**Hand-over note: small heating and cooling dry bath**

Field teams and small clinics prepare samples in 1.5 ml tubes, partly on a crowded bench and partly in a parked van. They now carry a hot block and an ice box. They want one unit that does both jobs.

**What it must do**
- Take twelve samples and three controls at once. The tubes are 10.8 mm across under a 13 mm rim, and about 40 mm long.
- Hold any set temperature from 4 °C (room at 22 °C) to 95 °C, within 1 °C.
- Go from 25 to 95 °C in 20 minutes, empty.
- Keep water from collecting in the caps.
- Run unattended. One failed part must not let it overheat.
- Show program, temperature and time to someone standing at the bench, and work with gloves on.

**Limits**
- Shut: 125 mm wide, 170 mm deep, 150 mm high. Mass 1.2 kg.
- Supply: their 12 V, 5 A adapters and vehicle leads, with a 5.5 x 2.5 mm barrel plug. Data leaves by their USB type B cables.
- The lid opens with 3 N or less and stays where it is left.
- No outside surface above 70 °C in a 25 °C room.
- Rooms reach 50% humidity. Spills and dew around the tubes must not reach anything electrical. The unit is wiped with 70% ethanol.
- Whatever holds the tubes must come out for washing and autoclaving, without opening the case.

**Business**
- 3,000 a year.
- Factory cost of 110 euros or less.
- We build bench instruments and assemble by hand. Tooling money for this product is 60,000 euros in all.

# The design

**What the brief comes down to**

The hard part is reaching both 4 °C and 95 °C from 60 W, in a case little bigger than the tubes and their cooling gear. An aluminium block for fifteen tubes weighs about 0.19 kg, and the plate under it 0.07 kg. Heating both by 70 K takes 0.26 x 900 x 70 = 16.4 kJ, or 13.7 W net over 20 minutes. That leaves room for losses. The other loads are small: a 1 kg unit, and a finger on the lid and keys. Only the squeeze on the thermal joints is high.

**One device for hot and cold**

A heater with a small compressor would also cover the range. Even a miniature compressor weighs about 0.6 kg, half the allowance. I choose one stock 40 x 40 mm Peltier module of 42 W, in a cycling grade for 150 °C. Reversing its current swaps heating for cooling. With 10 W for the lid and 2 W for the fan, the main loads draw 54 W.

The module's other face needs a heat sink. Mine is 100 x 60 mm with ten fins 23.5 mm high and two thicker outer legs, about 0.056 m² in all. In still air, at some 5 W/m²K, that is 1 / (5 x 0.056) = 3.6 K/W, so 40 W would lift it by over 140 K. It needs a fan. Over a 60 mm fan, fins of 40 mm would use the whole 150 mm of height, so I keep them short. The fan draws room air through the base. The fins run from side to side and point at nine slots in each side wall.

**Fitting fifteen tubes into the footprint**

Rims of 13 mm set the pitch at 14 by 15 mm. Two rows of eight make a 112 mm block, and with lining, foam and case about 135 mm, which is too wide. Three rows of five give 70 x 46 mm in a case 110 mm wide.

The control board lies on the base in front of the fan. Above it sits the panel, 64 mm from top to bottom. Laid flat it would add 24 mm and take the 152 mm depth to 176 mm. Upright, it reads badly from above. Sloped at 51 degrees it takes 40 mm. Five keys lie under one polyester film, which wipes clean. A 16-character display shows through a clear pane behind the film's window.

**A block that comes out, a module that stays clamped**

If the block bolted straight to the heat sink, each wash would undo the module's thermal joint. So an 8 mm aluminium carrier stays in the unit, and the block sits on it with two M3 screws. The carrier also spreads heat 14.5 mm past the module at each end. It holds the thermistor, so no wire goes to the removable block. The price is an offset between carrier and block, to be calibrated out.

Four screws, each with three disc springs in series, clamp the carrier at 350 N apiece: 4 x 350 / 1,600 mm² = 0.88 MPa at most on the module. The springs follow the stack as it grows and settles. Plastic bushes cut the heat that the screws carry past the module.

The block stands only 1 mm above its surround, so a knob screw comes with the unit to lift it out.

**Hot walls and water**

PC-ABS suits the case but softens near 100 °C. A separate collar in PBT-GF30 therefore lines the block's bay, and 6 mm foam round it limits dew.

Water beside the block runs into a gutter round the carrier. Poured silicone forms the floor, 2.2 mm above the deeper of the pockets for sensor and cut-out. A 3 mm drain leads through a hose and the base to a loose tray on the bench. All threads in the carrier are blind, so none opens a way down. A foam ring under the deck stops what enters round the collar.

The heat unit hangs from the deck instead of standing on the base. The squeeze on that ring, from 3 to 2 mm, then depends on two moulded parts and not on folded sheet.

**A lid that warms without pressing**

A sprung hot plate on the caps would need a latch and a stronger hinge. I fix a heated aluminium plate 8.4 mm above the caps instead, meant to keep them so warm that vapour doesn't settle there.

Behind it, 8 mm silicone foam is squeezed to 7 mm. Taking 0.06 W/mK for the foam, 10 W/m²K outside and 110 °C at the heater, the top reaches 25 + 85 x 0.1 / (0.117 + 0.011 + 0.1) = 62 °C over the foam. It gets hotter over the four screw bosses and the heater's cut-out, where the foam is cut away.

The lid turns on two 2 mm pins and opens 105 degrees, until its arms meet the deck's rear edge. An O-ring on each pin, squeezed from 1.5 to 1.1 mm, brakes it.

**When something sticks on**

Thermal cut-outs sit in the supply of each heat source: 115 °C on the carrier, 85 °C on the heat sink and 120 °C on the lid heater. The one on the sink also covers a stalled fan or a blocked intake.

**Making it with 60,000 euros of tools**

- Housing, lid and collar are injection moulded. They need draft, even walls and slides for the side openings. A housing in 1 mm steel would weigh about 220 g more and use up the mass allowance.
- The base is 1 mm galvanised sheet, laser-cut and folded once to form the rear panel. A moulded base would need a fourth large tool.
- The lid plate is also laser-cut.
- Block and carrier are milled from bar, which suits 3,000 a year and gives the flat faces that pass heat.
- The heat sink is sawn from an extrusion, and its seat is milled.
- Foams are cut on steel-rule dies. The feet and the drip tray are compression moulded in rubber.

Bought parts include the module, fan, foil heater, sensors, cut-outs, display, rocker switch, sockets, hinge pins, O-rings, hose and fasteners.

**Order of assembly**

1. Bond sensor and cut-out into the carrier, and the second cut-out to the sink.
2. Stack sink, module, gasket and carrier, then tighten the sprung screws crosswise.
3. Add fan and collar, pour the gutter floor, and fit foam and hose.
4. Build the panel into the housing and the heated plate into the lid. Pin the lid on.
5. Screw the heat unit under the deck.
6. Fit feet, sockets, switch and boards to the base. Plug in the wires and close the case.
7. Fit the block and calibrate. Slide the tray under the hose.

**Check against the brief**

- Fifteen tubes: met, with 11.2 mm wells for the 10.8 mm tubes and at least 14 mm between centres for the 13 mm rims.
- 4 °C in a 22 °C room: to be tested. I estimate 23 K below the room at most.
- 95 °C, and within 1 °C: to be tested.
- 25 to 95 °C in 20 minutes, empty: to be tested. Full tubes add about 94 J/K and take longer.
- Dry caps: to be tested.
- Overheating: a cut-out guards each source; to be tested with each fault.
- Reading and gloved use: to be tested.
- Size shut: met, 110 x 152 x 134 mm over the rocker switch, against 125 x 170 x 150 mm. Open, the lid reaches about 28 mm behind the case.
- Mass: met, about 1.0 kg against 1.2 kg.
- Supply: to be tested. The unit draws about 4.7 A on 12 V. The module draws more when cooling starts on a hot block, and on vehicle leads, which reach 14 V with the engine running; the controller must then cut its duty to keep the unit within 5 A. Barrel and USB sockets are as asked. It is not made for 19 V adapters. Many laptop adapters have this plug and would drive the lid heater at 10 x (19 / 12)² = 25 W, so the control board needs an input shut-off that trips at 16.5 V, midway between 14 and 19 V. Neither the shut-off nor the duty control is in the model yet.
- Lid force and hold: missed, as a hard jolt in the van can open the lid. The force, and the hold on a bench, are to be tested. I estimate 45 N mm of friction against 22 N mm of weight, so 67 / 63 = 1.1 N at the front edge.
- Outside below 70 °C: to be tested. The places to measure are the wall beside the hot plate, 1.7 mm away, and the lid's top over the bosses and the heater's cut-out. If one passes 70 °C, the plate must run cooler or the lid needs more insulation there. With the lid open, the hot plate and block are bare, and only a warning label on the deck, in front of the lid, guards them. The buyer must be asked whether the limit covers them; if so, they need a guard.
- Water, dew and ethanol: to be tested. Without a tray the drain would drip on the bench, so a loose one of 62 x 24 x 6 mm stands under the hose, clear of the fan's intake. It slides out to the rear, between the feet. It holds 5 ml, or three full tubes; a larger spill runs over onto the bench.
- Removable block: met, with a 2.5 mm hex key, which doesn't come with the unit and must be added. For the autoclave the block should be anodised; the model has it in plain aluminium.
- Factory cost and tooling: not costed. Parts, assembly hours and every mould and die must be priced before release. The stock module, laser-cut base and die-cut foams serve both limits.

The lid has no latch, so only its weight and the O-rings' friction keep it shut, and a hard jolt in the van can open it. Before release it needs a catch, which a gloved finger releases with 3 N or less. One that simply pulls open may add 3 - 1.1 = 1.9 N at the front edge. Its form, its place between lid and panel, and the jolt it must withstand are still to be worked out, and the model doesn't have it.

design.py (build123d, millimetres) builds the pieces and their assembly, and ends with product, the parts list, where each made piece names the folder of its shop programs. Its other words: bodies: what moves as one, the first standing still; joins: how the copies of a body hold; joints: a tree, each at 0 in the pose drawn; after: joints that move first; holds_by: the pair that keeps a setting, or hand, or load; loose: taken away before the rest moves; stops: copies that meet at the end of a range; followers: pushed along until they touch; springs: their two ends; order: each copy with the way it comes from, and how far; show: about six seconds of the product at work; comes_out: pulls right out; beside: lies by the product; tube: a soft hose that may be pinched shut; pushed: stays until it is moved on; in_place: wound, tied or threaded where it sits; yearly: how many are made in a year; spec: the ratings, loads, sizes and flows of such a product; harnesses: wires and cables with their ends, holds and runs, cut to length; tolerances: datums, sizes and fits that matter, by piece. Part 1 of 2:

FILE: design.py
"""Mini heating and cooling dry bath with a heated lid, for fifteen 1.5 ml tubes."""

import functools
import math

from build123d import *


# Housing; x = y = 0 is the middle of the block
WIDTH, FRONT_Y, REAR_Y, SKIRT_Z, DECK_Z, DRAFT = 110, -97, 52.5, 12, 97, 1.5
BOW_Y, BOW_R = -20, 350  # the sides curve in toward the front
FRONT_R, REAR_R, SLOPE_R, EDGE_R = 8, 7, 6, 3
SLOPE, SLOPE_Y = 51, -56
STEP_L, STEP_W, STEP_R, STEP_Z = 82, 57, 3.5, 100
VENTS, VENT_PITCH, VENT_W, VENT_H, VENT_Y, VENT_Z = 9, 5.6, 3, 24, 1, 49  # the left side has the same
WALL, LIP, CORE_DRAFT = 2.5, 1.2, 0.5
NOTCH_W, NOTCH_H, NOTCH_LEAN = 90, 28, 3.5  # opening for the rear panel
BOSS_D, PILOT_D, PILOT_DEPTH = 6, 2.3, 7.7  # for 2.9 tapping screws
SMALL_BOSS_D, SMALL_PILOT_D = 4.4, 1.7  # for 2.2 tapping screws
POST_D, SPACER_L, INSERT_D, INSERT_L = 7.4, 25, 4, 5  # the base is screwed to spacers under two bosses
M3, M3_CLEAR = 3, 3.4

# Panel, in the plane of the slope, from the middle of the overlay
PANEL = Plane(Pos(0, SLOPE_Y, DECK_Z) * Rot(SLOPE, 0, 0) * Pos(0, -32))
OVERLAY_L, OVERLAY_W, OVERLAY_R, RECESS, MARGIN = 75, 54, (6, 2), 0.2, 0.2
FILM = 0.254
EMBOSS = 0.3  # the keys are raised in the film
WINDOW_L, WINDOW_W, WINDOW_V = 63, 10.5, 10.5
KEYS = {"program": (-24.5, -11), "up": (-10.5, -6.5), "down": (-10.5, -15.5), "next": (3.5, -11), "start": (21.5, -13)}
PADS = [(KEYS["program"], 8, 8), ((KEYS["up"][0], KEYS["next"][1]), 9.5, 19.5), (KEYS["next"], 8, 8), (KEYS["start"], 12, 12)]  # middle, width, height
LABEL_SIDE, LABEL_Y = 16, -45.5
LABEL_T = 0.15
PANE_L, PANE_W, PANE_T, PANE_LEDGE = 68, 16, 1, 2  # lies on a ledge of the housing, under the overlay
LCD_L, LCD_W, LCD_SPACER, LCD_SOCKET = 80, 36, 4, (-10, 3)
LCD_HOLES = [(u, WINDOW_V + v) for u in (-37.5, 37.5) for v in (-15.5, 15.5)]  # 1601 module, 75 x 31
LCD_LOWER, HOOK_X, HOOK_T = LCD_HOLES[0::2], 38.5, 1.2  # screwed to the key board below, held in two hooks above
SWITCH_H, SWITCH_BODY_H, KEY_TRAVEL, KEY_GAP = 7, 3.5, 0.25, 0.15  # the film stands clear of the plungers
KEY_DEPTH = RECESS + SWITCH_H + KEY_GAP - EMBOSS
OPENINGS = [(PADS[1][0], 40, 21.5), ((22.5, -11), 16, 21.5)]  # wide, so that the film flexes under 2 N

# Block and tubes
BLOCK_L, BLOCK_W, BLOCK_TOP, BLOCK_R, EDGE_BREAK = 70, 46, 104, 1, 0.3
BLOCK_H, BLOCK_LEAD_IN = 32, 1.5
PITCH_X, PITCH_Y = 14, 15
WELLS = [(i * PITCH_X, j * PITCH_Y) for j in (-1, 0, 1) for i in range(-2, 3)]
WELL_D, WELL_DEPTH, LEAD_IN = 11.2, 31, 0.5  # tube 1.5 hole
WELL_CONE, CONE_DEPTH, TIP_R, WELL_POINT = 10.5, 28.5, 2.5, 59  # the cone follows the tube's and ends in a drill's point
BLOCK_SCREWS = [(s * 1.5 * PITCH_X, s * PITCH_Y / 2) for s in (-1, 1)]
HEAD_BORE_D, HEAD_BORE_DEPTH = 6, 16.5
LIFT_AT, LIFT_D, LIFT_DEPTH = (PITCH_X / 2, -PITCH_Y / 2), 4, 8  # M4 for the lifting rod
ROD_L, KNOB_D, KNOB_L, ROD_AT = 35, 12, 12, (10, 64)
TUBE_D, TUBE_L, TUBE_RIM_D, TUBE_TURN = 10.8, 39, 13, 43  # tube 1.5; the caps' hinges lie on the diagonal
BLOCK_Z = BLOCK_TOP - BLOCK_H
TUBE_Z = BLOCK_TOP - WELL_DEPTH + TIP_R / math.sin(math.radians(WELL_POINT)) - TIP_R

# Thermal stack
CARRIER_L, CARRIER_W, CARRIER_T, CARRIER_R = 69, 45, 8, 2
BLIND_THREAD, BLIND_DRILL = 6.4, 7.2  # no thread opens a way for water through the carrier
MODULE, MODULE_T, LEAD_D, LEAD_X, LEAD_Z, LEAD_L = 40, 4, 1.8, 19, 1.2, 8
CARRIER_Z = BLOCK_Z - CARRIER_T
SINK_Z = CARRIER_Z - MODULE_T
SINK_L, SINK_W, SINK_T = 100, 60, 4
FINS, FIN_PITCH, FIN_T, FIN_H, FIN_R = 10, 3.8, 1.2, 23.5, 0.5
LEG_T, FLANGE_Y, FLANGE_T = 2, 29, 4.5  # the outer fins carry the fan
LEG_Y = (FINS + 1) / 2 * FIN_PITCH - FIN_T / 2
CLAMPS = [(x, y * FIN_PITCH) for x in (-31, 31) for y in (-3, 3)]
BUSH_D, BUSH_HOLE_D, BUSH_T, SEAT_D, SEAT_DEPTH = 4.2, 4.4, 1.5, 9.6, 0.5
WASHER_T, WIDE_WASHER_T, DISCS, DISC_H = 0.5, 0.8, 3, 0.55  # disc springs in series, each 0.7 high when free; a stack presses with 350 N
GASKET_L, GASKET_W, GASKET_T, GASKET_HOLE_D, LEAD_GAP = 80, 54, 6, 6, 2  # closed-cell foam, squeezed to the module's height
POCKET_X = 24.2  # sensor on the left, cut-out on the right
SENSOR_D, SENSOR_L = 2.8, 10
CUTOUT_W, CUTOUT_L, CUTOUT_T, BOND = 7, 15, 3.2, 0.1
GROOVE_W = CUTOUT_W + 0.4  # in the sink's side, for the cut-out that guards the hot side when cooling
GROOVE = Plane((0, -LEG_Y - LEG_T - BOND / 2, SINK_Z - SINK_T - GROOVE_W / 2), x_dir=(0, 0, 1), z_dir=(0, -1, 0))
FAN, FAN_T, FAN_PITCH, FAN_BORE = 60, 15, 50, 57.6
FAN_SEAL, FAN_SEAL_BORE, FAN_SEAL_T = 62, 55.6, 6  # foam, squeezed to 4 between fan and base, so that it draws room air only
FAN_HOLES = [(x * FAN_PITCH / 2, y * FAN_PITCH / 2) for x in (-1, 1) for y in (-1, 1)]
FAN_Z = SINK_Z - SINK_T - FIN_H - FAN_T

# Collar
COLLAR_L, COLLAR_W, COLLAR_R, COLLAR_TOP, BAY_GAP = 76, 51, 1.5, 103, 0.4
BRIM_L, BRIM_W, BRIM_Z, BRIM_T = 99, 61, 85, 2.5
HANGERS = [(x, y) for x in (-22, 22) for y in (-35, 35)]  # screws into the deck
LEGS = [(x, y) for x in (-44.5, 44.5) for y in (-25.5, 25.5)]  # screws into the sink
LEG_D, LEG_BORE_D, LEG_FLOOR = 9, 6.2, 2
DECK_SEAL_W, DECK_SEAL_T, DECK_SEAL_GAP = 4.2, 3, 2  # foam, squeezed between the brim and a rib under the deck
JACKET_L, JACKET_W, JACKET_T = 79, 44, 6  # foam pads keep the cold walls from sweating
GUTTER_Z = BLOCK_Z - 2.5  # sealant fills the gap round the carrier up to here
DRAIN_X, DRAIN_D, SPIGOT_D, SPIGOT_L = 10.5, 3, 4.6, 13  # leads from the gutter through a hose to the tray
HOSE_D, HOSE_BORE, HOSE_GRIP, HOSE_R, HOSE_Y, HOSE_END_Z = 6, 4, 6.5, 21, 41, 8
DRAIN_FALL = 40  # the spigot slants down, so that the hose bends without a kink
DRAIN_Y, DRAIN_Z = BLOCK_W / 2 + BAY_GAP, GUTTER_Z + DRAIN_D / 2 / math.cos(math.radians(DRAIN_FALL))
DRAIN = Plane(Pos(DRAIN_X, DRAIN_Y, DRAIN_Z) * Rot(-90 - DRAIN_FALL, 0, 0))

# Lid, from the middle of its rim
LID_H, LID_WALL, LID_R, OPEN = 33.5, 2.2, 2.5, 105
PLATE_DEPTH, PLATE_L, PLATE_W, PLATE_R = 22, 73, 48, 1
PLATE_SCREWS = [(x, y) for x in (-32, 32) for y in (-17, 17)]
HINGE_Y, KNUCKLE_H, KNUCKLE_X, PIN_D = 34.5, 5, (20, 32), 2
ARM_X, ARM_H, ARM_TAPER = 28, 31, 6
THIN, DUCT_MOUTH, COVER_T = 1.5, 11, 0.8  # wire duct between the arms
PORT_W, PORT_H, PORT_Z, DAM_H = 10, 5, 26.5, 3.5
LUG_W, LUG_R, HINGE_PLAY, PIN_L, KNUCKLE_BORE = 5, 3.8, 0.3, 16, 2.2
CORD, RING_GAP, RING_SEAT_D = 1.5, 1.1, 5.8  # an O-ring, squeezed between lug and knuckle, brakes the lid
HEATER_L, HEATER_W, HEATER_T, HEATER_LEADS = 54, 44, 0.3, 16
PLATE_T, PAD_T, COUNTERSINK_D, LID_INSERT_L = 2, 8, 6, 4  # foam covers the plate's back; short screws keep its heat from the top
WIRE_HOLE_Y, MOUNT_H, DECK_MOUNT, DUCT_MOUNT_Z = 33.5, 2.5, (-12, 41.5), 16.5  # the wires are tied at both sides of the hinge
HINGE = Vector(0, HINGE_Y, STEP_Z + KNUCKLE_H / 2)
LID = Pos(HINGE) * Rot(-OPEN, 0, 0) * Pos(0, -HINGE_Y, -KNUCKLE_H / 2)

# Base, feet and rear panel; REAR is the outer face of that panel, seen from behind
FOOT_D, FOOT_TIP_D = 17, 15
FEET = [(s * x, y) for x, y in ((35, -80), (42.5, 31)) for s in (-1, 1)]
FOOT_WEB, FOOT_BORE_D, FOOT_SQUEEZE = 3, 8, 0.4
TRAY_L, TRAY_W, TRAY_H, TRAY_WALL, TRAY_R, TRAY_Y = 62, 24, 6, 1.5, 3, 42.5  # loose under the drain hose; slides out between the rear feet
BASE_Z, BASE_T, BASE_GAP, BEND_R, CLINCH_D = 12.5, 1, 0.5, 1, 4.2
BACK_W, BACK_H = 93, 39
POSTS = [(-22, -89.5), (22, -89.5)]
GRILLE, GRILLE_PITCH, GRILLE_W, GRILLE_BAR = 9, 6.2, 4, 3
SOUND_SLOTS = [(-8, -89.5), (8, -89.5)]  # for the buzzer
TIES = [(-40, -14), (40, -14)]  # bars for cable ties
REAR = Plane((0, REAR_Y - WALL, SKIRT_Z), x_dir=(-1, 0, 0), z_dir=Vector(0, 1, 0).rotate(Axis.X, DRAFT))
BACK_SCREWS = [(-25, 33), (25, 33)]
ROCKER_AT, JACK_AT, USB_AT = (-35, 15), (-18, 15), (10, 13.6)
ROCKER_HOLE, JACK_D, USB_HOLE = (13, 19.2), 8, (13, 12)  # barrel 5.5 x 2.5 and USB type B

# Inside the power switch, from the rocker's pivot; a sprung plunger slides over the blade's fulcrum and tips it
POWER = Plane(REAR.location * Pos(ROCKER_AT))
ROCK, ROCKER_W, ROCKER_R, ROCKER_SKIRT, TRUNNION_D = 20, 10, 8, 1.5, 2
STEM_D, STEM_L, PLUNGER_D, PLUNGER_L = 4.2, 6.8, 2.5, 4
SPRING_D, SPRING_WIRE, SPRING_FREE, SPRING_SEAT = 2.4, 0.4, 8, 2
BLADE_L, BLADE_W, BLADE_H, BLADE_T, BLADE_TIP = 6.7, 4, 2.6, 0.5, 24  # should it stick, the stem takes it along by its raised ends
FULCRUM_Z, CONTACT_Y, CHAMBER_L, CHAMBER_Z = -8, 2.2, 12, -10
ROCKER = Plane(POWER.location * Rot(-ROCK / 2, 0, 0))
BLADE = Plane(POWER.location * Pos(0, 0, FULCRUM_Z) * Rot(BLADE_TIP / 2, 0, 0))
NOSE_Z = (BLADE_T + PLUNGER_D / 2 - BLADE.to_local_coords(POWER.origin).Z) / BLADE.z_dir.dot(ROCKER.z_dir)
PLUNGER_Z = NOSE_Z - PLUNGER_D / 2 + PLUNGER_L

# Boards: outline (x0, y0, x1, y1) and screw holes
BOARD_T, BOARD_R, STANDOFF = 1.6, 2, 6
CONTROL, CONTROL_HOLES = (-44, -85, 44, -33), [(-40, -37), (40, -37), (-26, -81), (26, -81)]
PORT, PORT_HOLES = (-48, 31.5, 7, 47.5), [(-34, 42), (2.5, 42)]
KEYPAD, KEYPAD_HOLES = (-40.5, -22, 40.5, -2.4), [(-33, -11), (12, -11), (33, -11)]
LCD_DEPTH = KEY_DEPTH + BOARD_T + LCD_SPACER
BOARD_Z, LEDGE_Z, POST_Z = BASE_Z + STANDOFF, BASE_Z + BASE_T, BASE_Z + BASE_T + SPACER_L

ON_FLOOR = (Align.CENTER, Align.CENTER, Align.MIN)
HANGING = (Align.CENTER, Align.CENTER, Align.MAX)


def rise(run, angle):
    return run * math.tan(math.radians(angle))


def on_hinge(x):
    """The two places on the hinge's axis, x from the middle, each looking outward."""
    return [Pos(HINGE) * Rot(0, 90 * side, 0) * Pos(0, 0, x) for side in (-1, 1)]


# The arms' backs lie on the deck's rounded rear edge when the lid is open
DECK_EDGE = Vector(0, REAR_Y - rise(DECK_Z - EDGE_R - SKIRT_Z, DRAFT) - EDGE_R, DECK_Z - EDGE_R)
ARM_BACK = (HINGE - DECK_EDGE).dot(Vector(0, 0, 1).rotate(Axis.X, 90 + ARM_TAPER - OPEN)) - EDGE_R
ARM_Y = HINGE_Y + ARM_BACK / math.cos(math.radians(ARM_TAPER)) + rise(KNUCKLE_H / 2, ARM_TAPER)
COVER = Plane(Pos(0, ARM_Y - rise(DUCT_MOUTH, ARM_TAPER), DUCT_MOUTH) * Rot(90 + ARM_TAPER, 180, 0) * Pos(0, 0, -COVER_T - 0.2))
DUCT_WALL = Pos(0, STEP_W / 2) * Rot(-90 - CORE_DRAFT, 0, 0) * Pos(0, -DUCT_MOUNT_Z) * Rot(0, 0, 90)
MOUNTS = [Plane(LID * DUCT_WALL), Plane(Pos(*DECK_MOUNT, DECK_Z - WALL) * Rot(180, 0, 0))]
BEND_Y = REAR_Y - WALL - rise(LEDGE_Z + BEND_R - SKIRT_Z, DRAFT) - BEND_R - BASE_T


def plan(inset):
    """The housing's outline at its lower edge."""
    x, front, rear, r = WIDTH / 2 - inset, FRONT_Y + inset, REAR_Y - inset, BOW_R - inset
    nose = x - r + math.sqrt(r**2 - (BOW_Y - front) ** 2)
    with BuildSketch() as s:
        with BuildLine():
            Polyline((x, BOW_Y), (x, rear), (-x, rear), (-x, BOW_Y))
            RadiusArc((-x, BOW_Y), (-nose, front), -r)
            Line((-nose, front), (nose, front))
            RadiusArc((nose, front), (x, BOW_Y), -r)
        make_face()
        fillet(s.vertices().group_by(Axis.Y)[0], FRONT_R - inset)
        fillet(s.vertices().group_by(Axis.Y)[-1], REAR_R - inset)
    return s.sketch


@functools.cache
def hull(inset):
    """The housing's outer form, or with an inset the room in it."""
    with BuildPart() as p:
        with BuildSketch(Plane.XY.offset(SKIRT_Z)):
            add(plan(inset))
        extrude(amount=DECK_Z - SKIRT_Z - inset, taper=DRAFT)
        split(bisect_by=PANEL.offset(-inset), keep=Keep.BOTTOM)
        fillet(p.faces().sort_by_distance(PANEL.origin)[0].edges().sort_by(Axis.Z)[:-1], SLOPE_R - inset)
        fillet(p.faces().sort_by(Axis.Z)[-1].edges(), max(EDGE_R - inset, 1))
    return p.part


def panel_boss(height):
    """Stands behind the slope; its upper side runs along the mould's pull."""
    r = SMALL_BOSS_D / 2
    with BuildPart() as p:
        with BuildSketch(Plane.YZ):
            Polygon((-r, 0), (r, 0), (r + rise(height, SLOPE + 1), height), (-r, height), align=None)
        extrude(amount=r, both=True)
        draft(faces().filter_by(Axis.X), Plane.XY, -1)
    return p.part


def display_hook():
    """A rib along the mould's pull; the display's upper edge slides up into its notch."""
    edge = WINDOW_V + LCD_W / 2
    seat = [PANEL.from_local_coords((0, v, w)) for v, w in ((edge - 4, 0), (edge - 4, -LCD_DEPTH), (edge + 0.5, -LCD_DEPTH))]
    _, y, z = PANEL.from_local_coords((0, edge, -LCD_DEPTH - BOARD_T - 0.2))
    with BuildPart() as p:
        with BuildSketch(Plane.YZ):
            Polygon(*[(s.Y, s.Z) for s in seat], (y, seat[-1].Z), (y + 0.1, z - 2), (y + 3, z - 2), (y + 4, DECK_Z), (seat[0].Y, DECK_Z), align=None)
        extrude(amount=HOOK_T / 2, both=True)
        draft(faces().filter_by(Axis.X), Plane.XY.offset(z - 2), -CORE_DRAFT)
    return p.part


def overlay_sketch(margin=0):
    with BuildSketch() as s:
        Rectangle(OVERLAY_L + 2 * margin, OVERLAY_W + 2 * margin)
        fillet(s.vertices().group_by(Axis.Y)[0], OVERLAY_R[0] + margin)
        fillet(s.vertices().group_by(Axis.Y)[-1], OVERLAY_R[1] + margin)
    return s.sketch


def pane_seat():
    """In the panel's frame; its upper wall runs along the mould's pull."""
    v, depth = PANE_W / 2 + MARGIN, RECESS + PANE_T
    with BuildPart() as p:
        with BuildSketch(Plane.YZ), Locations((WINDOW_V, 0)):
            Polygon((-v, -depth), (v, -depth), (v + rise(depth, SLOPE + 1), 0), (-v, 0), align=None)
        extrude(amount=PANE_L / 2 + MARGIN, both=True)
    return p.part


def vent_sketch():
    with BuildSketch(Plane.YZ) as s:
        with Locations((VENT_Y, VENT_Z)), GridLocations(VENT_PITCH, 0, VENTS, 1):
            SlotOverall(VENT_H, VENT_W, rotation=90)
    return s.sketch


def notch_sketch():
    with BuildSketch() as s:
        with Locations((0, -1)):
            Trapezoid(NOTCH_W, NOTCH_H + 1, 90 - NOTCH_LEAN, align=(Align.CENTER, Align.MIN))
        fillet(vertices().group_by(Axis.Y)[-1], 2)
    return s.sketch


def make_housing():
    with BuildPart() as bosses:
        with Locations([(x, y, POST_Z) for x, y in POSTS]):
            Cone(POST_D / 2, POST_D / 2 + 0.2, 20, align=ON_FLOOR)
            Wedge(THIN, 20, 5, -0.2, 0, THIN + 0.2, 5, rotation=(90, 0, 0), align=(Align.CENTER, Align.MIN, Align.MIN))  # rib to the front wall
            Cylinder(INSERT_D / 2, INSERT_L + 1, align=ON_FLOOR, mode=Mode.SUBTRACT)
            Cone(INSERT_D / 2 - 0.1, INSERT_D / 2 - 0.3, 20, align=ON_FLOOR, mode=Mode.SUBTRACT)
        with Locations(PANEL.offset(-KEY_DEPTH)), Locations(KEYPAD_HOLES):
            add(panel_boss(KEY_DEPTH - WALL + 0.2))
        with Locations((-HOOK_X, 0), (HOOK_X, 0)):
            add(display_hook())
        split(bisect_by=PANEL.offset(-WALL + 0.5), keep=Keep.BOTTOM)
        split(bisect_by=Plane.XY.offset(DECK_Z - WALL + 0.5), keep=Keep.BOTTOM)
    with BuildPart() as p:
        add(hull(0))
        add(hull(WALL), mode=Mode.SUBTRACT)
        with BuildSketch(Plane.XY.offset(SKIRT_Z)):  # rebate for the base
            add(plan(LIP))
        extrude(amount=LEDGE_Z - SKIRT_Z, mode=Mode.SUBTRACT)
        add(bosses)

        with BuildSketch(Plane.XY.offset(DECK_Z)):  # outer step, with the opening for the collar
            RectangleRounded(STEP_L, STEP_W, STEP_R)
        extrude(amount=STEP_Z - DECK_Z)
        fillet(p.faces().sort_by(Axis.Z)[-1].edges(), 0.5)
        rib_z = BRIM_Z + BRIM_T + DECK_SEAL_GAP
        with BuildSketch(Plane.XY.offset(DECK_Z - WALL)):  # rib that bears on the deck seal
            RectangleRounded(STEP_L - 0.5, STEP_W - 0.5, STEP_R)
        extrude(amount=rib_z - DECK_Z + WALL, taper=2 * CORE_DRAFT)
        with BuildSketch(Plane.XY.offset(rib_z)):
            RectangleRounded(COLLAR_L + 0.9, COLLAR_W + 0.9, COLLAR_R + 0.45)
        extrude(amount=STEP_Z - rib_z, taper=2 * CORE_DRAFT, mode=Mode.SUBTRACT)
        with Locations([(x, y, BRIM_Z + BRIM_T) for x, y in HANGERS]):
            Cone(BOSS_D / 2, BOSS_D / 2 + 0.15, DECK_Z - WALL - BRIM_Z - BRIM_T, align=ON_FLOOR)
            Cylinder(PILOT_D / 2, PILOT_DEPTH, align=ON_FLOOR, mode=Mode.SUBTRACT)

        for side in (-1, 1):  # hinge lugs
            with BuildSketch(Plane.YZ.offset(side * (KNUCKLE_X[0] - HINGE_PLAY - LUG_W / 2))):
                with Locations((HINGE_Y, DECK_Z)):
                    Trapezoid(2 * LUG_R + 0.6, HINGE.Z - DECK_Z + LUG_R, 88, align=(Align.CENTER, Align.MIN))
                fillet(vertices().group_by(Axis.Y)[-1], LUG_R - 0.1)
                with Locations((HINGE_Y, HINGE.Z)):
                    Circle(PIN_D / 2, mode=Mode.SUBTRACT)
            extrude(amount=LUG_W / 2, both=True)
        with Locations(on_hinge(KNUCKLE_X[0] - RING_GAP)):
            Cylinder(RING_SEAT_D / 2, RING_GAP, align=ON_FLOOR, mode=Mode.SUBTRACT)
        with BuildSketch(Plane.XY.offset(DECK_Z)):  # hole for the lid's wires, with a dam that stands free of the step and above it
            with Locations((0, WIRE_HOLE_Y)):
                SlotOverall(PORT_W + 2 * THIN, PORT_H + 2 * THIN)
        extrude(amount=DAM_H, taper=DRAFT)
        with BuildSketch(Plane.XY.offset(DECK_Z - WALL)):
            with Locations((0, WIRE_HOLE_Y)):
                SlotOverall(PORT_W, PORT_H)
        extrude(amount=DAM_H + WALL, taper=CORE_DRAFT, mode=Mode.SUBTRACT)

        extrude(vent_sketch(), amount=WIDTH, both=True, mode=Mode.SUBTRACT)
        with BuildSketch(REAR):
            add(notch_sketch())
            with Locations(BACK_SCREWS):
                Circle(M3_CLEAR / 2 + 0.2)
        extrude(amount=WALL + 1, both=True, mode=Mode.SUBTRACT)

        with BuildSketch(PANEL.offset(-RECESS)):
            add(overlay_sketch(MARGIN))
        extrude(amount=2 * RECESS, taper=-SLOPE - 1, mode=Mode.SUBTRACT)
        add(PANEL * pane_seat(), mode=Mode.SUBTRACT)
        with Locations(PANEL), Locations((0, WINDOW_V)):
            Box(PANE_L - 2 * PANE_LEDGE, PANE_W - 2 * PANE_LEDGE, WALL, align=HANGING, mode=Mode.SUBTRACT)
        with Locations(PANEL), Locations(KEYPAD_HOLES):  # the overlay covers these pilots
            Cylinder(SMALL_PILOT_D / 2, KEY_DEPTH, align=HANGING, mode=Mode.SUBTRACT)
        with BuildSketch(PANEL):
            for at, w, h in OPENINGS:
                with Locations(at):
                    Rectangle(w, h)
        extrude(amount=-WALL, mode=Mode.SUBTRACT)
    return p.part


def arm_back(z):
    return ARM_Y - rise(z, ARM_TAPER)


def lid_duct():
    """The room between the knuckles, for the lugs and the wires; it is open to the rear."""
    wall_y, top = STEP_W / 2, ARM_H - THIN
    with BuildPart() as p:
        with BuildSketch(Plane.YZ):
            Polygon((wall_y, 0), (ARM_Y, 0), (arm_back(top), top), (wall_y + rise(top, CORE_DRAFT), top), align=None)
        extrude(amount=KNUCKLE_X[0], both=True)
        draft(faces().filter_by(Axis.X), Plane.XY, CORE_DRAFT)
    return p.part


def lid_room():
    with BuildPart() as p:
        with BuildSketch():
            RectangleRounded(STEP_L - 2 * LID_WALL, STEP_W - 2 * LID_WALL, STEP_R - LID_WALL + 0.3)
        extrude(amount=LID_H - LID_WALL, taper=DRAFT)
        fillet(faces().sort_by(Axis.Z)[-1].edges(), 0.6)
        with BuildSketch(Plane.YZ):  # the rim is eased where it swings past the collar and the front tubes' caps
            with Locations((STEP_W / 2 - LID_WALL, 0)):
                Polygon((-1, 0), (0.5, 0), (-0.1, 2.5), (-1, 2.5), align=None)
            with Locations((LID_WALL - STEP_W / 2, 0)):
                Polygon((-0.8, 0), (1, 0), (1, 12), (0.4, 12), align=None)
        extrude(amount=COLLAR_L / 2 - 1, both=True)
    return p.part


def cover_rebate():
    with BuildPart() as p:
        with Locations(COVER), Locations((0, -0.2)):
            Box(2 * (KNUCKLE_X[0] + THIN + 1), ARM_H, 2 * COVER_T, align=(Align.CENTER, Align.MIN, Align.MIN))
    return p.part


def make_lid():
    inner, outer = KNUCKLE_X
    wall_y, plate_top = STEP_W / 2 - LID_WALL, PLATE_DEPTH + PLATE_T
    with BuildPart() as p:
        with BuildSketch(Plane.YZ):  # hinge bar
            Polygon((wall_y, 0), (ARM_Y, 0), (arm_back(ARM_H), ARM_H), (wall_y, ARM_H), align=None)
            fillet(vertices().group_by(Axis.Y)[-1].sort_by(Axis.X)[-1], THIN)
            fillet(vertices().sort_by(Axis.X)[-1], KNUCKLE_H / 2)
        extrude(amount=outer, both=True)
        with BuildSketch(Plane.XZ):  # cut back to two knuckles, two arms and the duct
            for left, right in ((inner + THIN, ARM_X - 2), (ARM_X, outer + 1)):
                lean = rise(ARM_H, CORE_DRAFT)
                Polygon((left, KNUCKLE_H), (right, KNUCKLE_H), (right + lean, LID_H), (left - lean, LID_H), align=None)
            mirror(about=Plane.YZ)
        extrude(amount=-REAR_Y, mode=Mode.SUBTRACT)
        draft([f for f in faces().filter_by(Axis.X) if abs(f.center().X) > ARM_X], Plane.XY, DRAFT)
        with BuildSketch():
            RectangleRounded(STEP_L, STEP_W, STEP_R)
        extrude(amount=LID_H, taper=DRAFT)
        fillet(p.faces().sort_by(Axis.Z)[-1].edges(), LID_R)
        add([lid_room(), lid_duct(), cover_rebate()], mode=Mode.SUBTRACT)
        with BuildSketch(Plane.XZ.offset(1 - wall_y)):  # the wires' way to the heater
            with Locations((0, PORT_Z)):
                SlotOverall(PORT_W, PORT_H)
        extrude(amount=-2 * LID_WALL, mode=Mode.SUBTRACT)
        with Locations([(x, y, plate_top) for x, y in PLATE_SCREWS]):
            Cone(POST_D / 2 - 0.15, POST_D / 2, LID_H - LID_WALL - plate_top, align=ON_FLOOR)
            Cylinder(INSERT_D / 2, LID_INSERT_L + 0.5, align=ON_FLOOR, mode=Mode.SUBTRACT)
            Cone(INSERT_D / 2 - 0.1, INSERT_D / 2 - 0.2, LID_H - LID_WALL - plate_top, align=ON_FLOOR, mode=Mode.SUBTRACT)
        with Locations((0, HINGE_Y, KNUCKLE_H / 2)):
            Cylinder(KNUCKLE_BORE / 2, STEP_L, rotation=(0, 90, 0), mode=Mode.SUBTRACT)
    return p.part


def make_wire_cover():
    with BuildPart() as p:
        with BuildSketch():
            RectangleRounded(2 * (KNUCKLE_X[0] + THIN), ARM_H - DUCT_MOUTH, 1, align=(Align.CENTER, Align.MIN))
        extrude(amount=COVER_T)
    return p.part


def make_collar():
    grow = rise(COLLAR_TOP - BRIM_Z, CORE_DRAFT)
    with BuildPart() as p:
        with BuildSketch(Plane.XY.offset(BRIM_Z)) as waist:
            RectangleRounded(COLLAR_L + 2 * grow, COLLAR_W + 2 * grow, COLLAR_R + grow)
        extrude(amount=COLLAR_TOP - BRIM_Z, taper=CORE_DRAFT)
        fillet(p.faces().sort_by(Axis.Z)[-1].edges(), 0.5)
        extrude(waist.sketch, amount=CARRIER_Z - BRIM_Z, taper=CORE_DRAFT)
        with BuildSketch(Plane.XY.offset(BRIM_Z)):
            RectangleRounded(BRIM_L, BRIM_W, 5)
            with Locations([(x, 0) for x, y in HANGERS if y > 0]):
                SlotCenterToCenter(2 * HANGERS[-1][1], 9, rotation=90)
            with Locations(HANGERS):
                Circle(M3_CLEAR / 2, mode=Mode.SUBTRACT)
        extrude(amount=BRIM_T)
        with BuildSketch(Plane.XY.offset(BRIM_Z)):  # webs to the legs
            with Locations([(0, y - math.copysign(2, y)) for x, y in LEGS if x > 0]):
                Rectangle(2 * LEGS[-1][0], THIN)
        extrude(amount=CARRIER_Z - BRIM_Z, taper=CORE_DRAFT)
        with Locations([(x, y, SINK_Z) for x, y in LEGS]):
            Cone(LEG_D / 2, LEG_D / 2 + rise(BRIM_Z - SINK_Z, CORE_DRAFT), BRIM_Z - SINK_Z, align=ON_FLOOR)
            Cylinder(M3_CLEAR / 2, LEG_FLOOR, align=ON_FLOOR, mode=Mode.SUBTRACT)
            with Locations((0, 0, LEG_FLOOR)):
                Cone(LEG_BORE_D / 2, LEG_BORE_D / 2 + rise(BRIM_Z + BRIM_T - SINK_Z, CORE_DRAFT), BRIM_Z + BRIM_T - SINK_Z, align=ON_FLOOR, mode=Mode.SUBTRACT)
        with Locations(DRAIN):  # spigot for the drain hose
            Cone(SPIGOT_D / 2 + 0.2, SPIGOT_D / 2, SPIGOT_L, align=ON_FLOOR)
            Hole(DRAIN_D / 2, SPIGOT_L)
        add([bay(), lead_windows()], mode=Mode.SUBTRACT)
    return p.part


def lead_windows():
    """For the leads of sensor and cut-out."""
    with BuildPart() as p:
        with BuildSketch(Plane.XZ.offset(CARRIER_W / 2 - 1)):
            with Locations((-POCKET_X, CARRIER_Z), (POCKET_X, CARRIER_Z)):
                Trapezoid(CUTOUT_W + 1, CUTOUT_T + 1, 85, align=(Align.CENTER, Align.MIN))
        extrude(amount=2 * WALL)
    return p.part


def bay():
    """The room for carrier and block; it widens upward."""
    grow = 2 * (BAY_GAP + rise(COLLAR_TOP - CARRIER_Z, CORE_DRAFT))
    with BuildPart() as p:
        with BuildSketch(Plane.XY.offset(COLLAR_TOP)):
            RectangleRounded(BLOCK_L + grow, BLOCK_W + grow, BLOCK_R)
        extrude(amount=CARRIER_Z - COLLAR_TOP, taper=CORE_DRAFT)
    return p.part


def make_deck_seal():
    with BuildPart() as p:
        with BuildSketch():
            RectangleRounded(COLLAR_L + 2 * DECK_SEAL_W, COLLAR_W + 2 * DECK_SEAL_W, COLLAR_R + DECK_SEAL_W)
            RectangleRounded(COLLAR_L + 0.3, COLLAR_W + 0.3, COLLAR_R, mode=Mode.SUBTRACT)
        extrude(amount=DECK_SEAL_T)
    return p.part


def jacket(length, *notches):
    """Origin in the middle of the lower edge; each notch in it is x, width and height."""
    with BuildPart() as p:
        with BuildSketch():
            RectangleRounded(length, BRIM_Z - CARRIER_Z, 1, align=(Align.CENTER, Align.MIN))
            for x, width, height in notches:
                with Locations((x, 0)):
                    RectangleRounded(width, 2 * height, 2, mode=Mode.SUBTRACT)
        extrude(amount=JACKET_T)
    return p.part


def make_front_jacket():
    return jacket(JACKET_L, *[(x, CUTOUT_W + 2, CUTOUT_T + 3) for x in (-POCKET_X, POCKET_X)])


def make_rear_jacket():
    return jacket(JACKET_L, (-DRAIN_X, HOSE_D + 0.5, DRAIN_Z + HOSE_D / 2 - CARRIER_Z))


def make_end_jacket():
    return jacket(JACKET_W)


def cone_depth(radius):
    """Where the well's cone has this radius."""
    return CONE_DEPTH - (radius - TIP_R) / rise(1, WELL_CONE)


def make_block():
    """Origin in the middle of the top face."""
    r = WELL_D / 2
    with BuildPart() as well:
        with BuildSketch(Plane.XZ):
            Polygon((0, -WELL_DEPTH), (TIP_R, rise(TIP_R, 90 - WELL_POINT) - WELL_DEPTH), (TIP_R, -CONE_DEPTH), (r, -cone_depth(r)), (r, -LEAD_IN), (r + LEAD_IN, 0), (0, 0), align=None)
        revolve()
    with BuildPart() as p:
        Box(BLOCK_L, BLOCK_W, BLOCK_H, align=HANGING)
        chamfer(edges().group_by(Axis.Z)[0], BLOCK_LEAD_IN)
        with BuildSketch():
            RectangleRounded(BLOCK_L, BLOCK_W, BLOCK_R)
        extrude(amount=-BLOCK_H, mode=Mode.INTERSECT)
        chamfer(edges().group_by(Axis.Z)[-1], EDGE_BREAK)
        with Locations(WELLS):
            add(well, mode=Mode.SUBTRACT)
        with Locations(BLOCK_SCREWS):
            CounterBoreHole(M3_CLEAR / 2, HEAD_BORE_D / 2, HEAD_BORE_DEPTH)
        with Locations(LIFT_AT):
            CounterBoreHole(3.3 / 2, LIFT_D / 2, LIFT_DEPTH, LIFT_DEPTH + 3)
    return p.part


POCKETS = [(-POCKET_X, SENSOR_D + 2 * BOND, SENSOR_L + 2, SENSOR_D + BOND), (POCKET_X, CUTOUT_W + 2 * BOND, CUTOUT_L + 2, CUTOUT_T + BOND)]  # x, width, length, depth


def make_carrier():
    with BuildPart() as p:
        with BuildSketch():
            RectangleRounded(CARRIER_L, CARRIER_W, CARRIER_R)
        extrude(amount=CARRIER_T)
        with Locations(spots(BLOCK_SCREWS, CARRIER_T) + spots(CLAMPS, 0, down=True)):
            CounterBoreHole(2.5 / 2, M3 / 2, BLIND_THREAD, BLIND_DRILL)
        for x, width, length, depth in POCKETS:
            with BuildSketch():
                with Locations((x, -CARRIER_W / 2)):
                    RectangleRounded(width, 2 * length, 1.4)
            extrude(amount=depth, mode=Mode.SUBTRACT)
    return p.part


def sink_section(stock=0):
    """The extruded profile, from the module's seat downward; stock is faced off the seat."""
    bottom = -SINK_T - FIN_H
    with BuildSketch() as s:
        with Locations((0, -SINK_T)):
            Rectangle(SINK_W, SINK_T + stock, align=(Align.CENTER, Align.MIN))
        with Locations((0, bottom)), GridLocations(FIN_PITCH, 0, FINS, 1):
            Rectangle(FIN_T, FIN_H, align=(Align.CENTER, Align.MIN))
        with Locations((LEG_Y, bottom)):
            Rectangle(LEG_T, FIN_H, align=Align.MIN)
            Rectangle(FLANGE_Y - LEG_Y, FLANGE_T, align=Align.MIN)
        with Locations((LEG_Y, -SINK_T - GROOVE_W - FIN_T)):
            Rectangle(LEG_T + CUTOUT_T, FIN_T, align=Align.MIN)
        mirror(about=Plane.YZ)
        fillet([v for v in s.vertices() if v.Y < -1], FIN_R)
    return s.sketch


def make_heat_sink():
    """Origin in the middle of the module's seat."""
    with BuildPart() as p:
        with BuildSketch(Plane.YZ):
            add(sink_section())
        extrude(amount=SINK_L / 2, both=True)
        with Locations(LEGS):
            Hole(M3 / 2, SINK_T + 1)
        with Locations([(x, y, -SINK_T - FIN_H) for x, y in FAN_HOLES]):
            Cylinder(M3 / 2, FLANGE_T + 1, align=ON_FLOOR, mode=Mode.SUBTRACT)
        with Locations(-Plane.XY.offset(-SINK_T - FIN_H)), Locations(CLAMPS):
            CounterBoreHole(BUSH_HOLE_D / 2, SEAT_D / 2, FIN_H + SEAT_DEPTH)
    return p.part


def make_gasket():
    with BuildPart() as p:
        with BuildSketch():
            RectangleRounded(GASKET_L, GASKET_W, 3)
            Rectangle(MODULE, MODULE, mode=Mode.SUBTRACT)
            Rectangle(MODULE, GASKET_W, align=(Align.CENTER, Align.MAX), mode=Mode.SUBTRACT)
            with Locations(CLAMPS):
                Circle(GASKET_HOLE_D / 2, mode=Mode.SUBTRACT)
        extrude(amount=GASKET_T)
    return p.part


def make_gasket_strip():
    """Closes the gasket between the module's leads."""
    with BuildPart() as p:
        with BuildSketch():
            RectangleRounded(2 * LEAD_X - LEAD_GAP, (GASKET_W - MODULE) / 2, 1, align=(Align.CENTER, Align.MAX))
        extrude(amount=GASKET_T)
    return p.part


def make_fan_seal():
    with BuildPart() as p:
        with BuildSketch():
            Rectangle(FAN_SEAL, FAN_SEAL)
            Circle(FAN_SEAL_BORE / 2, mode=Mode.SUBTRACT)
            with GridLocations(FAN_SEAL, FAN_SEAL, 2, 2):  # for the screws' heads
                RectangleRounded(FAN_SEAL - FAN_PITCH + 7, FAN_SEAL - FAN_PITCH + 7, 3.5, mode=Mode.SUBTRACT)
        extrude(amount=FAN_SEAL_T)
    return p.part


def make_lid_plate():
    with BuildPart() as p:
        with BuildSketch():
            RectangleRounded(PLATE_L, PLATE_W, PLATE_R)
        extrude(amount=PLATE_T)
        with Locations(spots(PLATE_SCREWS, 0, down=True)):
            CounterSinkHole(M3_CLEAR / 2, COUNTERSINK_D / 2, counter_sink_angle=90)
    return p.part


def make_lid_foam():
    x, y = PLATE_SCREWS[-1]
    with BuildPart() as p:
        with BuildSketch():
            Rectangle(PLATE_L, PLATE_W)
            with GridLocations(PLATE_L, PLATE_W, 2, 2):  # for the bosses
                RectangleRounded(PLATE_L - 2 * x + POST_D, PLATE_W - 2 * y + POST_D, POST_D / 2, mode=Mode.SUBTRACT)
            with Locations((0, PLATE_W / 2)):  # for the heater's cut-out and leads
                RectangleRounded(18, 34, 2, mode=Mode.SUBTRACT)
        extrude(amount=PAD_T)
    return p.part


def key_pads(z):
    with BuildPart() as p:
        with BuildSketch(Plane.XY.offset(z)):
            for at, w, h in PADS:
                with Locations(at):
                    SlotOverall(h, w, rotation=90) if h > w else Circle(w / 2)
        extrude(amount=EMBOSS, taper=45)
    return p.part


def make_overlay():
    with BuildPart() as p:
        with BuildSketch():
            add(overlay_sketch())
            with Locations((0, WINDOW_V)):
                Rectangle(WINDOW_L, WINDOW_W, mode=Mode.SUBTRACT)
        extrude(amount=FILM)
        add(key_pads(FILM))
        add(key_pads(0), mode=Mode.SUBTRACT)
    return p.part


def make_pane():
    with BuildPart() as p:
        with BuildSketch():
            RectangleRounded(PANE_L, PANE_W, 1)
        extrude(amount=PANE_T)
    return p.part


def make_warning_label():
    with BuildPart() as p:
        with BuildSketch():
            RegularPolygon(LABEL_SIDE / math.sqrt(3) + 0.5, 3, rotation=90)
            fillet(vertices(), 0.5)
        extrude(amount=LABEL_T)
    return p.part


def floor_sketch():
    """The base as far as the bend."""
    with BuildSketch() as s:
        add(plan(LIP + BASE_GAP))
        with Locations((0, BEND_Y)):
            Rectangle(BACK_W, 10, align=(Align.CENTER, Align.MIN), mode=Mode.SUBTRACT)
        with Locations([(side * (BACK_W + 1.5) / 2, BEND_Y + 3) for side in (-1, 1)]):  # bend reliefs
            SlotOverall(10, 1.5, rotation=90, mode=Mode.SUBTRACT)
        for row in range(GRILLE):  # round grille, inside the fan's seal
            y = (row - GRILLE // 2) * GRILLE_PITCH
            length = math.floor(math.sqrt((FAN_BORE / 2) ** 2 - (abs(y) + GRILLE_W / 2) ** 2)) - GRILLE_BAR / 2
            with Locations((0, y)), GridLocations(length + GRILLE_BAR, 0, 2, 1):
                SlotOverall(length, GRILLE_W, mode=Mode.SUBTRACT)
        with Locations(SOUND_SLOTS):
            SlotOverall(13, GRILLE_W, mode=Mode.SUBTRACT)
        with Locations(TIES), GridLocations(5, 0, 2, 1):
            SlotOverall(6, 2, rotation=90, mode=Mode.SUBTRACT)
        with Locations(FEET + CONTROL_HOLES + PORT_HOLES):
            Circle(CLINCH_D / 2, mode=Mode.SUBTRACT)
        with Locations(POSTS):
            Circle(M3_CLEAR / 2 + 0.2, mode=Mode.SUBTRACT)
        with Locations((DRAIN_X, HOSE_Y)):
            Circle(HOSE_D / 2 + 0.25, mode=Mode.SUBTRACT)
    return s.sketch


BACK_START = REAR.to_local_coords(Vector(0, BEND_Y, LEDGE_Z + BEND_R)).Y


def back_sketch():
    """The rear panel above the bend."""
    with BuildSketch() as s:
        with Locations((0, BACK_START)):
            Rectangle(BACK_W, BACK_H - BACK_START, align=(Align.CENTER, Align.MIN))
        fillet(s.vertices().group_by(Axis.Y)[-1], 3)
        for at, size in ((ROCKER_AT, ROCKER_HOLE), (USB_AT, USB_HOLE)):
            with Locations(at):
                Rectangle(*size, mode=Mode.SUBTRACT)
        with Locations(JACK_AT):
            Circle(JACK_D / 2 + 0.1, mode=Mode.SUBTRACT)
        with Locations(BACK_SCREWS):
            Circle(CLINCH_D / 2, mode=Mode.SUBTRACT)
    return s.sketch


def make_base():
    with BuildPart() as p:
        with BuildSketch(Plane.XY.offset(BASE_Z)):
            add(floor_sketch())
        extrude(amount=BASE_T)
        with BuildSketch(Plane.XZ.offset(-BEND_Y)):
            with Locations((0, BASE_Z + BASE_T / 2)):
                Rectangle(BACK_W, BASE_T)
        revolve(axis=Axis((0, BEND_Y, LEDGE_Z + BEND_R), (1, 0, 0)), revolution_arc=90 + DRAFT)
        extrude(faces().filter_by(GeomType.PLANE).sort_by(Axis.Z)[-1], amount=BACK_H - BACK_START)
        fillet(faces().sort_by(Axis.Z)[-1].edges().sort_by(SortBy.LENGTH)[:2], 3)
        with BuildSketch(REAR):
            add([Face(w) for w in back_sketch().face().inner_wires()])
        extrude(amount=2 * BASE_T, both=True, mode=Mode.SUBTRACT)
    return p.part


def make_foot():
    with BuildPart() as p:
        Cone(FOOT_TIP_D / 2, FOOT_D / 2, BASE_Z, align=ON_FLOOR)
        fillet(edges().sort_by(Axis.Z)[0], 1)
        Cone(FOOT_BORE_D / 2 + 0.3, FOOT_BORE_D / 2, BASE_Z - FOOT_WEB, align=ON_FLOOR, mode=Mode.SUBTRACT)
        Hole(M3_CLEAR / 2)
    return p.part


def make_drip_tray():
    """Stands on the bench; it widens upward."""
    with BuildPart() as p:
        with BuildSketch(Plane.XY.offset(TRAY_H)):
            RectangleRounded(TRAY_L, TRAY_W, TRAY_R)
        extrude(amount=-TRAY_H, taper=DRAFT)
        with BuildSketch(Plane.XY.offset(TRAY_H)):
            RectangleRounded(TRAY_L - 2 * TRAY_WALL, TRAY_W - 2 * TRAY_WALL, TRAY_R - TRAY_WALL)
        extrude(amount=TRAY_WALL - TRAY_H, taper=DRAFT, mode=Mode.SUBTRACT)
    return p.part


def board(outline, holes, hole_d):
    x0, y0, x1, y1 = outline
    with BuildPart() as p:
        with BuildSketch():
            with Locations((x0, y0)):
                RectangleRounded(x1 - x0, y1 - y0, BOARD_R, align=Align.MIN)
            with Locations(holes):
                Circle(hole_d / 2, mode=Mode.SUBTRACT)
        extrude(amount=BOARD_T)
    return p.part


def make_control_board():
    return board(CONTROL, CONTROL_HOLES, 3.2)


def make_usb_board():
    return board(PORT, PORT_HOLES, 3.2)


def make_key_board():
    return board(KEYPAD, KEYPAD_HOLES + LCD_LOWER, 2.7)


# Bought parts


def make_tube():
    """Origin at the tip."""
    # The shut cap is one with the tube
    r, tip = TUBE_D / 2, TIP_R
    with BuildPart() as p:
        for wall, mode in ((0, Mode.ADD), (0.9, Mode.SUBTRACT)):
            with BuildSketch(Plane.XZ):
                with BuildLine():
                    nose = CenterArc((0, tip), tip - wall, -90, 80)
                    Polyline(nose @ 1, (r - wall, 18), (r - wall, TUBE_L), (0, TUBE_L), nose @ 0)
                make_face()
            revolve(mode=mode)
        with BuildSketch(Plane.XY.offset(TUBE_L - 1.2)):  # rim
            Circle(TUBE_RIM_D / 2)
            Circle(r - 0.9, mode=Mode.SUBTRACT)
        extrude(amount=1.2)
        with BuildSketch(Plane.XY.offset(TUBE_L)):  # cap and its tab
            Circle(TUBE_RIM_D / 2 - 0.2)
            with Locations((0, -4.5)):
                RectangleRounded(6.5, 7, 2)
        extrude(amount=1.2)
        with Locations((0, 0, TUBE_L + 1.2)):
            Cylinder(3.5, 0.6, align=HANGING, mode=Mode.SUBTRACT)
        with BuildSketch(Plane.YZ):  # hinge
            with Locations((7, TUBE_L)):
                SlotOverall(4, 2.3)
                SlotOverall(2.6, 1.1, mode=Mode.SUBTRACT)
        extrude(amount=2, both=True)
    return p.part


def make_peltier_module():
    with BuildPart() as p:
        Box(MODULE, MODULE, MODULE_T, align=ON_FLOOR)
        with BuildSketch(Plane.XZ.offset(MODULE / 2)):
            with Locations((-LEAD_X, LEAD_Z), (LEAD_X, LEAD_Z)):
                Circle(LEAD_D / 2)
        extrude(amount=LEAD_L)
    return p.part


def make_lead_seal():
    """Fills the gasket's gap round a lead."""
    with BuildPart() as p:
        with BuildSketch(Plane.XZ):
            Rectangle(LEAD_GAP + 1, MODULE_T, align=(Align.CENTER, Align.MIN))
            with Locations((0, LEAD_Z)):
                Circle(LEAD_D / 2, mode=Mode.SUBTRACT)
        extrude(amount=(GASKET_W - MODULE) / 2)
    return p.part


def make_bay_seal():
    """Floor of the gutter; it covers the pockets of sensor and cut-out."""
    with BuildPart() as p:
        add(bay())
        split(bisect_by=Plane.XY.offset(GUTTER_Z), keep=Keep.BOTTOM)
        with BuildSketch(Plane.XY.offset(CARRIER_Z)):
            RectangleRounded(CARRIER_L, CARRIER_W, CARRIER_R)
        extrude(amount=CARRIER_T, mode=Mode.SUBTRACT)
        add(lead_windows(), mode=Mode.SUBTRACT)
    return p.part

def make_drain_hose():
    start = DRAIN.from_local_coords((0, 0, SPIGOT_L - HOSE_GRIP))
    with BuildPart() as p:
        with BuildLine(Plane.YZ):
            FilletPolyline((HOSE_Y, HOSE_END_Z), (HOSE_Y, DRAIN_Z - rise(HOSE_Y - DRAIN_Y, DRAIN_FALL)), (start.Y, start.Z), radius=HOSE_R)
        with BuildSketch(Plane((0, HOSE_Y, HOSE_END_Z))):
            Circle(HOSE_D / 2)
            Circle(HOSE_BORE / 2, mode=Mode.SUBTRACT)
        sweep()
    return p.part


def make_lifting_rod():
    """Origin at the tip."""
    with BuildPart() as p:
        Cylinder(LIFT_D / 2, ROD_L, align=ON_FLOOR)
        with BuildSketch(Plane.XY.offset(ROD_L)):
            Circle(KNOB_D / 2)
            with PolarLocations(KNOB_D / 2, 12, 15):
                Circle(0.6, mode=Mode.SUBTRACT)
        extrude(amount=KNOB_L)
    return p.part


def make_block_sensor():
    with BuildPart() as p:
        with BuildSketch(Plane.XZ):
            Circle(SENSOR_D / 2)
        extrude(amount=-SENSOR_L)
    return p.part


def make_cut_out():
    with BuildPart() as p:
        Box(CUTOUT_W, CUTOUT_L, CUTOUT_T, align=(Align.CENTER, Align.MIN, Align.MIN))
        fillet(edges().filter_by(Axis.Y), 0.8)
    return p.part


def make_lid_heater():
    with BuildPart() as p:
        Box(HEATER_L, HEATER_W, HEATER_T, align=ON_FLOOR)
        with Locations((0, HEATER_LEADS, HEATER_T)):  # thermistor, cut-out and lead joints
            Box(16, 8, 4, align=(Align.CENTER, Align.MAX, Align.MIN))
    return p.part


def make_fan_frame():
    with BuildPart() as p:
        with BuildSketch():
            RectangleRounded(FAN, FAN, 4)
            Circle(FAN_BORE / 2, mode=Mode.SUBTRACT)
            with Locations(FAN_HOLES):
                Circle(M3_CLEAR / 2 + 0.1, mode=Mode.SUBTRACT)
        extrude(amount=FAN_T)
        with BuildSketch(Plane.XY.offset(FAN_T)):
            Circle(12.5)
            with PolarLocations(0, 2, 45, 180):
                Rectangle(FAN, 3)
        extrude(amount=-2)
        with Locations((0, 0, FAN_T)):
            Cylinder(4, 10, align=HANGING)
    return p.part


def make_fan_rotor():
    with BuildPart() as blade:
        with BuildSketch(Plane.YZ.offset(10)):
            with Locations((0, 6.75)):
                Rectangle(14, 0.9, rotation=40)
        extrude(amount=17.4)
    with BuildPart() as p:
        with PolarLocations(0, 7):
            add(blade)
        with Locations((0, 0, 1)):
            Cylinder(12.5, 11.5, align=ON_FLOOR)
        with Locations((0, 0, 4.9)):
            Cylinder(4.05, 10, align=ON_FLOOR, mode=Mode.SUBTRACT)
    return p.part


def make_display():
    """A 1601 module; origin in the middle of its board's front."""
    with BuildPart() as p:
        Box(71.2, 25.2, 8.9, align=ON_FLOOR)
        with Locations((0, 0, 8.9)):  # the glass lies in the bezel
            Box(66, 16, 0.5, align=HANGING, mode=Mode.SUBTRACT)
        with BuildSketch():
            Rectangle(LCD_L, LCD_W)
            with Locations([(u, v - WINDOW_V) for u, v in LCD_HOLES]):
                Circle(1.25, mode=Mode.SUBTRACT)
        extrude(amount=-BOARD_T)
        with Locations((*LCD_SOCKET, -BOARD_T)):  # I2C interface and its socket
            Box(42, 19, 3, align=HANGING)
            Box(10, 4.5, 9, align=HANGING)
    return p.part


def make_key_switch():
    with BuildPart() as p:
        Box(6, 6, SWITCH_BODY_H, align=ON_FLOOR)
        with Locations((0, 0, SWITCH_BODY_H)):
            Hole(1.8, 1 + KEY_TRAVEL)
    return p.part


def make_key_plunger():
    with BuildPart() as p:
        with Locations((0, 0, SWITCH_H)):
            Cylinder(1.75, SWITCH_H - SWITCH_BODY_H + 1, align=HANGING)
    return p.part


def make_power_switch():
    # The terminals, which end inside as fulcrum and fixed contact, are one with the case
    stop = ROCKER_R * math.sin(math.asin(ROCKER_SKIRT / ROCKER_R) + math.radians(ROCK / 2))
    with BuildPart() as p:
        Box(15, 21, 2, align=ON_FLOOR)
        Box(ROCKER_HOLE[0] - 0.2, ROCKER_HOLE[1] - 0.2, 11, align=HANGING)
        with BuildSketch(Plane.YZ):  # sprung barbs behind the panel
            with Locations((ROCKER_HOLE[1] / 2, -BASE_T)):
                Polygon((-0.2, 0), (0.4, 0), (-0.2, -4), align=None)
            mirror(about=Plane.YZ)
        extrude(amount=3, both=True)
        with Locations((0, -3.5, -11), (0, 3.5, -11)):
            Box(4.8, 0.8, 6, align=HANGING)
        Box(ROCKER_W + 0.2, 2 * ROCKER_R + 0.6, 2 * stop, mode=Mode.SUBTRACT)  # its floor stops the rocker both ways
        Box(ROCKER_W + 0.2, CHAMBER_L, -CHAMBER_Z, align=HANGING, mode=Mode.SUBTRACT)
        Cylinder(TRUNNION_D / 2 + 0.03, ROCKER_HOLE[0], rotation=(0, 90, 0), mode=Mode.SUBTRACT)
        with BuildSketch(Plane.YZ):  # fulcrum, between the blade's rest and the fixed contact
            Polygon((-0.8, CHAMBER_Z), (0.8, CHAMBER_Z), (0, FULCRUM_Z), align=None)
            near, far = CONTACT_Y - 0.6, CONTACT_Y + 0.6
            Polygon((near, CHAMBER_Z), (far, CHAMBER_Z), *[(y, FULCRUM_Z - rise(y, BLADE_TIP / 2)) for y in (far, near)], align=None)
            mirror(about=Plane.YZ)
        extrude(amount=BLADE_W / 2, both=True)
        with Locations((0, 0, CHAMBER_Z)), GridLocations(BLADE_W, 0, 2, 1):  # ears keep the blade on the fulcrum
            Box(1, 0.8, FULCRUM_Z + 2 * BLADE_T - CHAMBER_Z, align=ON_FLOOR)
    return p.part


def make_rocker():
    with BuildPart() as p:
        with BuildSketch(Plane.YZ):
            Circle(ROCKER_R)
            Polygon((-ROCKER_R, -ROCKER_SKIRT), (ROCKER_R, -ROCKER_SKIRT), (ROCKER_R, 4), (0, 3), (-ROCKER_R, 4), align=None, mode=Mode.INTERSECT)
        extrude(amount=ROCKER_W / 2, both=True)
        Cylinder(TRUNNION_D / 2, ROCKER_HOLE[0] - 0.6, rotation=(0, 90, 0))
        Cylinder(STEM_D / 2, STEM_L, align=HANGING)
        with Locations((0, 0, SPRING_SEAT)):
            Cylinder(PLUNGER_D / 2 + 0.05, SPRING_SEAT + STEM_L, align=HANGING, mode=Mode.SUBTRACT)
    return p.part


def make_rocker_plunger():
    """Origin in the face that the spring bears on."""
    with BuildPart() as p:
        Cylinder(PLUNGER_D / 2, PLUNGER_L - PLUNGER_D / 2, align=HANGING)
        with Locations((0, 0, PLUNGER_D / 2 - PLUNGER_L)):
            Sphere(PLUNGER_D / 2)
    return p.part


def make_rocker_spring():
    return ring(SPRING_D - 2 * SPRING_WIRE, (SPRING_D, 0, SPRING_SEAT - PLUNGER_Z))


def make_contact_blade():
    """Origin on the fulcrum."""
    with BuildPart() as p:
        Box(BLADE_W, BLADE_L, BLADE_H, align=ON_FLOOR)
        with Locations((0, 0, BLADE_T)):
            Box(BLADE_W, BLADE_L - 2 * BLADE_T, BLADE_H, align=ON_FLOOR, mode=Mode.SUBTRACT)
        with GridLocations(BLADE_W, 0, 2, 1):  # for the fulcrum's ears
            Box(1.2, 1.1, BLADE_T, align=ON_FLOOR, mode=Mode.SUBTRACT)
    return p.part


def make_jack():
    with BuildPart() as p:
        Cylinder(5, 2, align=ON_FLOOR)
        Cylinder(JACK_D / 2, 8, align=HANGING)
        Cylinder(3.25, 13, align=HANGING)
        with BuildSketch(Plane.XY.offset(2)):
            Circle(2.85)
            Circle(1.25, mode=Mode.SUBTRACT)
        extrude(amount=-10, mode=Mode.SUBTRACT)
    return p.part


def nut(d, flats, height):
    with BuildPart() as p:
        with BuildSketch():
            RegularPolygon(flats / 2, 6, major_radius=False)
            Circle(d / 2, mode=Mode.SUBTRACT)
        extrude(amount=height)
    return p.part


def make_hinge_pin():
    # The knurl passes the knuckle and bites 0.15 into the lug; only its flutes are drawn
    with BuildPart() as p:
        Cylinder(PIN_D / 2, PIN_L, align=ON_FLOOR)
        with Locations((0, 0, 0.5)), PolarLocations(PIN_D / 2, 12):
            Box(0.2, 0.2, 3.5, rotation=(0, 0, 45), align=ON_FLOOR, mode=Mode.SUBTRACT)
    return p.part
